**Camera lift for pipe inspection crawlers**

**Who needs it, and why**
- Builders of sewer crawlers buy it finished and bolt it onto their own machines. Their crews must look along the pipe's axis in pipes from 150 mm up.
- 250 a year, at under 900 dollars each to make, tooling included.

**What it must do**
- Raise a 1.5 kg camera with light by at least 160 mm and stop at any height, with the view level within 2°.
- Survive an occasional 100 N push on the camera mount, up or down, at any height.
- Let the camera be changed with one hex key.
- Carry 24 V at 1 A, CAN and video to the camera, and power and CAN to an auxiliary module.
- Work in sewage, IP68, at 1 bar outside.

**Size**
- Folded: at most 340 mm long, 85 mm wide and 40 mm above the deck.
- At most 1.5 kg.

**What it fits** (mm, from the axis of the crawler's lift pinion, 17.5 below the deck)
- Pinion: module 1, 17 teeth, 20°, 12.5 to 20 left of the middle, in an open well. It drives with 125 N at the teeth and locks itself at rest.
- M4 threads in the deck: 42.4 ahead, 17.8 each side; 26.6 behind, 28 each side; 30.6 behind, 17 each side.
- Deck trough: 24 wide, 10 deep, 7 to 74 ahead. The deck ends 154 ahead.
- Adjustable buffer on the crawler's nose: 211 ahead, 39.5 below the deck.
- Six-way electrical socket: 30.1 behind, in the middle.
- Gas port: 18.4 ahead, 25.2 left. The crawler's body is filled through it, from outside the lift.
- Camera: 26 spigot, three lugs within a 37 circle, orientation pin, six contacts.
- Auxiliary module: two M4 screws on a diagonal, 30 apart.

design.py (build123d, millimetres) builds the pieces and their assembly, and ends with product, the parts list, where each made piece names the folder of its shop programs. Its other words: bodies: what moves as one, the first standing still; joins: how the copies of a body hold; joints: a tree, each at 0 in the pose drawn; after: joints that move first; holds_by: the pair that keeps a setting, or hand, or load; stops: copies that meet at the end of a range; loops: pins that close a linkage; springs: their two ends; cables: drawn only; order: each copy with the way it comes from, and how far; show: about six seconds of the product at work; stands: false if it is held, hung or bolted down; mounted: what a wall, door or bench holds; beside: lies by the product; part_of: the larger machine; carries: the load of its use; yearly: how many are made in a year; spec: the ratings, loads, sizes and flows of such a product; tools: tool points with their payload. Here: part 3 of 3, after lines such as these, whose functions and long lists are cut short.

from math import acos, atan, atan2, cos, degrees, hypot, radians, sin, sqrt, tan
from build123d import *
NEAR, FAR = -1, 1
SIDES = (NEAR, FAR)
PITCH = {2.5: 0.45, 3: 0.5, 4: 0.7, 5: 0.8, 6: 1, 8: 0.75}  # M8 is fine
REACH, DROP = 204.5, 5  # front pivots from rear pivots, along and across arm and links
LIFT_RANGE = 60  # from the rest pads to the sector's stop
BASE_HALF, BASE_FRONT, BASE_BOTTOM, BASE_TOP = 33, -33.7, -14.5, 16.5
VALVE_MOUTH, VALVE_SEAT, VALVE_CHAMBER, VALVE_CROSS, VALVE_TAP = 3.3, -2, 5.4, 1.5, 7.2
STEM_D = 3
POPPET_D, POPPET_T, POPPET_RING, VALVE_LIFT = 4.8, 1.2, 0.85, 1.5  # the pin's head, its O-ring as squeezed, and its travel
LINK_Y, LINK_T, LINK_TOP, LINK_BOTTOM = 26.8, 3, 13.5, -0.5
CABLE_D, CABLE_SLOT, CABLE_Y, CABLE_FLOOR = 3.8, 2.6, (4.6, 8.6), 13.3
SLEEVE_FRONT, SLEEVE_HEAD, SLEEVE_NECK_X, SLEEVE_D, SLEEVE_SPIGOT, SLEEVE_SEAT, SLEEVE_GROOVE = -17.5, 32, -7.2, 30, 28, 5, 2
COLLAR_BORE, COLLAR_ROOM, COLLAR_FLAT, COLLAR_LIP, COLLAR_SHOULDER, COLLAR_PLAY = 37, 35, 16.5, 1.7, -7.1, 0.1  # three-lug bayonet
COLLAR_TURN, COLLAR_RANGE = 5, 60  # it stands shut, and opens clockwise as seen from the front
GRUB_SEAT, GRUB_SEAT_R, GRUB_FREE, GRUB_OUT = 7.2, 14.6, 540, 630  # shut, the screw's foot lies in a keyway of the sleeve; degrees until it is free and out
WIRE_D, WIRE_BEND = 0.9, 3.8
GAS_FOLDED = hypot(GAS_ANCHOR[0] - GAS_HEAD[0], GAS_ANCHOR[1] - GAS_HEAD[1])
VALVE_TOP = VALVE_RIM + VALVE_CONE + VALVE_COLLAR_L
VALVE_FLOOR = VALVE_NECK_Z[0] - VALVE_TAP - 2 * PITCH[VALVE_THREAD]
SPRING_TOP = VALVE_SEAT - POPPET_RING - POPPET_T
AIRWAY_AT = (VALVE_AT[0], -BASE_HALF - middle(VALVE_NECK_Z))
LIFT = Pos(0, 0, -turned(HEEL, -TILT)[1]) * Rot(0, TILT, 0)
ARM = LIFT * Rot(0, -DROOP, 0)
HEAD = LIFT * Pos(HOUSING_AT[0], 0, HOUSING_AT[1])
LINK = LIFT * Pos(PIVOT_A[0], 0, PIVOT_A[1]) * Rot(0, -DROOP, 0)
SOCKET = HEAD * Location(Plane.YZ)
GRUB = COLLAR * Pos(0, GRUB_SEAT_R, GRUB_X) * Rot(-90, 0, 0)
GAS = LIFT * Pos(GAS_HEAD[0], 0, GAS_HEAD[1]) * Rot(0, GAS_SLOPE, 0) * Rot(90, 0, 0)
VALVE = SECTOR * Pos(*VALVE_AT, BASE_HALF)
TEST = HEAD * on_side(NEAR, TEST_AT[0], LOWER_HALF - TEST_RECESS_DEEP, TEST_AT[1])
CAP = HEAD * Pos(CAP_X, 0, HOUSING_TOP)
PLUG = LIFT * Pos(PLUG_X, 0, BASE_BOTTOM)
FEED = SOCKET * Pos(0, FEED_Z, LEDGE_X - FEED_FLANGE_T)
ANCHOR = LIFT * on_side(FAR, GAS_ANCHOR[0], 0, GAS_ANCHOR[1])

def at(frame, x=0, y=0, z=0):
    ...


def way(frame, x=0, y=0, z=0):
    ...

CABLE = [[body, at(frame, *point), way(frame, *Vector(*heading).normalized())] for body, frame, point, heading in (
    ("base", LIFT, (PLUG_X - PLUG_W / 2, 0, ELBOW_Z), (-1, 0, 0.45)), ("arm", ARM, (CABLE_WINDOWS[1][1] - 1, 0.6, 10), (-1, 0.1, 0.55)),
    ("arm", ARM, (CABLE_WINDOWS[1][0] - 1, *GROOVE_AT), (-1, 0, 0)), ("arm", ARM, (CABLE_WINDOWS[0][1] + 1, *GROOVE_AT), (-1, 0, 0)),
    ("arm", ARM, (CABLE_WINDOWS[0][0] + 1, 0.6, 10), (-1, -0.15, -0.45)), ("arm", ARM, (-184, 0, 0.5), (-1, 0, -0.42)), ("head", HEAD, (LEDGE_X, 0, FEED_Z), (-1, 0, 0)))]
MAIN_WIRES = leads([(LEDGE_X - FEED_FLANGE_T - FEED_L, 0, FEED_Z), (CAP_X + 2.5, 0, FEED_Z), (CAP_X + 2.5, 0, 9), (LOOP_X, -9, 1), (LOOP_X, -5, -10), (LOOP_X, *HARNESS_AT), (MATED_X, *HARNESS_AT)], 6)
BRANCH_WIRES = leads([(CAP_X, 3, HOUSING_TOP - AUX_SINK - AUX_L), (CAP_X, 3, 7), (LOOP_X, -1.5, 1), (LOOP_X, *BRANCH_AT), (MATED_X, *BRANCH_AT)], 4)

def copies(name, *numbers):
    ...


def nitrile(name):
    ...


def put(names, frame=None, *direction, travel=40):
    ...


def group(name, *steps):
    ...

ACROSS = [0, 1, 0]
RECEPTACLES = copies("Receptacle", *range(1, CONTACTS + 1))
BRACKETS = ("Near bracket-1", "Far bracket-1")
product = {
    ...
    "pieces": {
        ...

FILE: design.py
        "Shaft seal": nitrile("ORING 10x1"), "Sleeve seal": nitrile("ORING 26x1"), "Plug seal": nitrile("ORING 6x1"), "Cap seal": nitrile("ORING 15.5x1.5"),
        "Lid seal": nitrile("O-ring 35 x 1.5, laid in its groove"), "Feed-through seal": nitrile("ORING 8x1"),
        "Valve seal": nitrile("ORING 8x1"), "Valve ring": nitrile("ORING 3x1"),
    },
    "bodies": {
        "base": ["Base-1"],
        "arm": ["Arm-1", "Arm cover-1", "Sector-1", "Tongue screw-1", "Spring pin-1", "Hub bush-1", *copies("Flanged bush", 1, 2, 3, 4), *copies("Top screw", 1, 2, 3, 4, 5), *copies("Side screw", 1, 2, 3, 4)],
        "near link": ["Side link-1"],
        "far link": ["Side link-2"],
        "head": ["Camera housing-1", "Socket sleeve-1", "Sleeve seal-1", "Camera insert-1", "Stop pin-1", "Junction board-1", "Harness connector-1", "Branch connector-1", "Rear cover-1",
                 "Lid seal-1", "Auxiliary insert-1", "Insert ring-1", "Feed-through-1", "Feed-through seal-1", "Feed-through screw-1", "Port cap-1", "Cap seal-1", "Test plug-1", "Plug seal-1",
                 *copies("Sleeve screw", 1, 2, 3), *copies("Lid screw", 1, 2, 3, 4), *RECEPTACLES,
                 *(copy for name in ("Front axle", "Dog screw", "Link screw", "Link bush", "Shaft seal", "Spacer", "Board screw", "Cap screw") for copy in copies(name, 1, 2))],
        "collar": ["Collar-1"],
        "lock screw": ["Grub screw-1"],
        "valve pin": ["Valve pin-1", "Valve ring-1"],
        "gas tube": ["Gas spring tube-1"],
        "gas rod": ["Gas spring rod-1"],
    },
    "joins": [
        ["Flanged bush-1", "Sector-1", "press"], *([copy, "Arm-1", "press"] for copy in ("Hub bush-1", *copies("Flanged bush", 2, 3, 4))),
        *([f"Link pin-{n}", bracket, "press"] for n, bracket in enumerate(BRACKETS, 1)),
        *([copy, "Base-1", "press"] for copy in copies("Bracket pin", 1, 2)),
        ["Stop pin-1", "Camera housing-1", "press"],
        ["Tongue screw-1", "Arm-1", "glue"], ["Anchor pin-1", "Base-1", "glue"], *([f"Link nut-{n}", f"Link pin-{n}", "glue"] for n in (1, 2)),
        *([copy, "Camera housing-1", "glue"] for copy in ("Dog screw-1", "Dog screw-2", "Link screw-1", "Link screw-2")),
        *([copy, "Junction board-1", "solder"] for copy in (*RECEPTACLES, "Harness connector-1", "Branch connector-1")),
    ],
    "joints": [
        # The gas spring carries the lift and most of the camera; the crawler's pinion sets the height, and holds the camera there
        {"name": "lift", "type": "hinge", "on": "base", "moves": "arm", "at": at(LIFT), "axis": ACROSS, "range": [0, LIFT_RANGE]},
        {"name": "level", "type": "hinge", "on": "arm", "moves": "head", "at": at(ARM, -REACH, 0, -DROP), "axis": ACROSS, "range": [-LIFT_RANGE, 0]},
        *({"name": name, "type": "hinge", "on": "base", "moves": name, "at": at(LINK, 0, s * LINK_Y), "axis": ACROSS} for name, s in (("near link", NEAR), ("far link", FAR))),
        {"name": "gas eye", "type": "hinge", "on": "arm", "moves": "gas tube", "at": at(GAS), "axis": ACROSS},
        {"name": "gas stroke", "type": "slide", "on": "gas tube", "moves": "gas rod", "at": at(GAS, GAS_FOLDED), "axis": way(GAS, 1)},
        {"name": "valve", "type": "slide", "on": "base", "moves": "valve pin", "at": at(VALVE), "axis": ACROSS, "range": [0, VALVE_LIFT]},
        {"name": "collar", "type": "hinge", "on": "head", "moves": "collar", "at": at(SOCKET, 0, 0, COLLAR_SHOULDER / 2), "axis": way(SOCKET, 0, 0, 1), "range": [0, COLLAR_RANGE],
         "after": {"lock screw": GRUB_FREE}, "holds_by": ["Grub screw-1", "Socket sleeve-1"]},
        {"name": "lock screw", "type": "screw", "on": "collar", "moves": "lock screw", "at": at(GRUB), "axis": way(GRUB, 0, 0, 1), "pitch": PITCH[6], "range": [0, GRUB_OUT]},
    ],
    "loops": [
        *({"between": [name, "head"], "at": at(LINK, -REACH, s * LINK_Y, -DROP), "axis": ACROSS} for name, s in (("near link", NEAR), ("far link", FAR))),
        {"between": ["gas rod", "base"], "at": at(GAS, GAS_FOLDED), "axis": ACROSS},
    ],
    "stops": [
        {"joint": "lift", "at": 0, "between": ["Arm-1", "Base-1"]}, {"joint": "lift", "at": LIFT_RANGE, "between": ["Sector-1", "Base-1"]},
        {"joint": "level", "at": 0, "between": ["Camera housing-1", "Arm-1"]},
        {"joint": "valve", "at": 0, "between": ["Valve ring-1", "Valve body-1"]}, {"joint": "valve", "at": VALVE_LIFT, "between": ["Valve pin-1", "Base-1"]},
        *({"joint": "collar", "at": end, "between": ["Collar-1", "Stop pin-1"]} for end in (0, COLLAR_RANGE)),
    ],
    "springs": [{"copy": "Valve spring-1", "from": ["valve pin", at(VALVE, 0, 0, SPRING_TOP)], "to": ["base", at(VALVE, 0, 0, VALVE_FLOOR)]}],
    # One rail: 24 V from the crawler through the crawler plug. The crawler limits it to 1 A, which guards the cable, and the control unit's stop button cuts it.
    # The lift has no motor, brake coil or sensor. One bought, tested drag-chain cable of six AWG 26 cores (24 V, 0 V, CAN high, CAN low, video, video return)
    # runs from the plug to the feed-through, and its cores go on to the harness connector; all of this bears 2 A.
    # The board feeds the camera insert behind a 1.25 A fuse of its own; four wires (24 V behind a 0.5 A fuse, 0 V, CAN high, CAN low) branch to the auxiliary insert.
    # Only the housing is dry, and its test port proves it; the cable's jacket and potted ends hold the water, and arm and base drain.
    "cables": [{"d": CABLE_D, "finish": "black rubber", "through": CABLE},
               *({"d": WIRE_D, "finish": f"{colour} plastic", "through": wire} for wires in (MAIN_WIRES, BRANCH_WIRES)
                 for colour, wire in zip(("red", "black", "yellow", "green", "white", "blue"), wires))],
    "order": [
        put("Base-1"), put("Bracket pin-1", LIFT, 0, -1), put("Bracket pin-2", LIFT, 0, 1),
        group("valve",
              put("Valve body-1"), put("Valve seal-1", VALVE, 0, 0, -1), group("poppet", put("Valve pin-1"), put("Valve ring-1", VALVE, 0, 0, 1)),
              put("@poppet", VALVE, 0, 0, -1), put("Valve spring-1", VALVE, 0, 0, -1)),
        put("@valve", VALVE, 0, 0, 1),
        group("arm",
              put("Arm-1"), put(["Hub bush-1", "Flanged bush-3"], ARM, 0, -1), put(copies("Flanged bush", 2, 4), ARM, 0, 1),
              put(["Gas spring tube-1", "Gas spring rod-1"], ARM, 0, 0, -1), put("Spring pin-1", ARM, 0, -1),
              group("head",
                    put("Camera housing-1"), put("Stop pin-1", SOCKET, 0, 0, -1),
                    group("socket",
                          put("Collar-1"), {"put": ["Grub screw-1"], "path": [way(GRUB, 0, 0, -10), way(SOCKET, 0, 0, -30)]},
                          put("Socket sleeve-1", SOCKET, 0, 0, -1), put("Sleeve seal-1", SOCKET, 0, 0, 1),
                          group("camera insert", put("Camera insert-1"), put("Shaft seal-1", SOCKET, 0, 0, -1)), put("@camera insert", SOCKET, 0, 0, 1)),
                    put("@socket", SOCKET, 0, 0, -1), put(copies("Sleeve screw", 1, 2, 3), SOCKET, 0, 0, 1), put(copies("Spacer", 1, 2), SOCKET, 0, 0, 1),
                    group("board", put("Junction board-1"), put(RECEPTACLES, SOCKET, 0, 0, -1), put(["Harness connector-1", "Branch connector-1"], SOCKET, 0, 0, 1)),
                    put("@board", SOCKET, 0, 0, 1, travel=60), put(copies("Board screw", 1, 2), SOCKET, 0, 0, 1),
                    # The cable's small end has first gone up through the arm's rear window and down through its front one; its lead is steered down the open port
                    group("feed-through", put("Feed-through-1"), put("Feed-through seal-1", FEED, 0, 0, -1)), put("@feed-through", FEED, 0, 0, 1), put("Feed-through screw-1", FEED, 0, 0, 1),
                    group("auxiliary insert", put("Auxiliary insert-1"), put("Shaft seal-2", CAP, 0, 0, -1)), put("@auxiliary insert", CAP, 0, 0, 1), put("Insert ring-1", CAP, 0, 0, 1),
                    group("cap", put("Port cap-1"), put("Cap seal-1", CAP, 0, 0, -1)), put("@cap", CAP, 0, 0, 1), put(copies("Cap screw", 1, 2), CAP, 0, 0, 1),
                    # Both leads are plugged, the housing is closed, and it is tested for leaks
                    group("lid", put("Rear cover-1"), put("Lid seal-1", SOCKET, 0, 0, -1)), put("@lid", SOCKET, 0, 0, 1), put(copies("Lid screw", 1, 2, 3, 4), SOCKET, 0, 0, 1),
                    put("Plug seal-1", TEST, 0, 0, 1), put("Test plug-1", TEST, 0, 0, 1)),
              put("@head", HEAD, -1, travel=60), put("Front axle-1", HEAD, 0, -1), put("Front axle-2", HEAD, 0, 1), put(copies("Dog screw", 1, 2), HEAD, 1, travel=10)),
        put("@arm", LIFT, 0, 0, 1, travel=70), put("Rear axle-2", LIFT, 0, 1), put(copies("Flange screw", 3, 4), LIFT, 0, 1),
        put("Anchor pin-1", ANCHOR, 0, 0, 1),

        group("sector", put("Sector-1"), put("Flanged bush-1", LIFT, 0, -1)), put("@sector", LIFT, 0, 0, -1),
        put("Rear axle-1", LIFT, 0, -1), put(copies("Flange screw", 1, 2), LIFT, 0, -1), put("Tongue screw-1", LIFT, 1, travel=25),
        # The plug has gone down through the base's slot with the arm; the cable is laid into its groove, and the cover keeps it there
        put("Crawler plug-1", PLUG, 0, 0, -1), put(copies("Plug screw", 1, 2), PLUG, 0, 0, -1),
        put("Arm cover-1", ARM, 0, 0, 1), put(copies("Top screw", 1, 2, 3, 4, 5), ARM, 0, 0, 1), put(copies("Side screw", 1, 2), ARM, 0, -1), put(copies("Side screw", 3, 4), ARM, 0, 1),
        # Last, the eccentric bushes are turned under a dummy camera until ledge and beak meet, and their nuts are locked
        *(step for n, s in enumerate(SIDES, 1) for step in (
            group(f"link {n}", put(BRACKETS[n - 1]), put(f"Link pin-{n}", LIFT, 0, s), put(f"Side link-{n}", LIFT, 0, -s), put(f"Rear bush-{n}", LIFT, 0, -s), put(f"Link nut-{n}", LIFT, 0, -s),
                  put(f"Link bush-{n}", LIFT, 0, -s)),
            put(f"@link {n}", LIFT, 0, s), put(copies("Bracket screw", 2 * n - 1, 2 * n), LIFT, 0, s), put(f"Link screw-{n}", LIFT, 0, s))),
        # The transit screw goes in as soon as the arm is folded; here it lies beside the lift, which is free to move
        {"put": copies("Long mounting screw", 1, 2, 3, 4) + copies("Short mounting screw", 1, 2) + ["Transit screw-1"], "from": [0, 0, 1], "travel": 20},
    ],
    "show": [
        {"move": {"lock screw": GRUB_FREE}, "seconds": 0.4}, {"move": {"collar": COLLAR_RANGE}, "seconds": 0.5}, {"move": {"collar": 0}, "seconds": 0.5},
        {"move": {"lock screw": 0}, "seconds": 0.4}, {"move": {"valve": VALVE_LIFT}, "seconds": 0.2}, {"move": {"valve": 0}, "seconds": 0.2},
        {"move": {"lift": LIFT_RANGE}, "seconds": 2}, {"move": {"lift": LIFT_RANGE / 2}, "seconds": 1}, {"move": {"lift": 0}, "seconds": 1},
    ],
    # Sold without a motor, so there are no drives: motor and pinion are the crawler's, which drives the sector with 3 N m.
    # At rest, its self-locking gear and hardened pinion must hold 25 N m at the sector, either way; no slip clutch is counted on
    "tools": [{"on": "Socket sleeve-1", "at": at(SOCKET, 0, 0, SLEEVE_FRONT), "payload_kg": 1.5}],
    "carries": [{"on": ["Socket sleeve-1"], "newtons": 15}],
    "stands": False, "mounted": ["Base-1"], "part_of": "pipe inspection crawler",
    "beside": copies("Long mounting screw", 1, 2, 3, 4) + copies("Short mounting screw", 1, 2) + ["Transit screw-1"],
    "spec": {"grams": 1300, "volts": 24, "watts": 24, "ip": 68,
             "flows": [{"of": "air", "bar": 1, "in": at(VALVE, (STEM_D + VALVE_MOUTH) / 4, 0, VALVE_TOP - 0.5), "out": at(LIFT, *AIRWAY_AT, BASE_BOTTOM + 1),
                        "open": {"valve": VALVE_LIFT}, "shut": {"valve": 0}}],
             "loads": [{"on": "Camera housing-1", "newtons": 100, "way": way(LIFT, 0, 0, -1)}, {"on": "Collar-1", "newtons": 100, "way": way(LIFT, 0, 0, 1)}]},
}
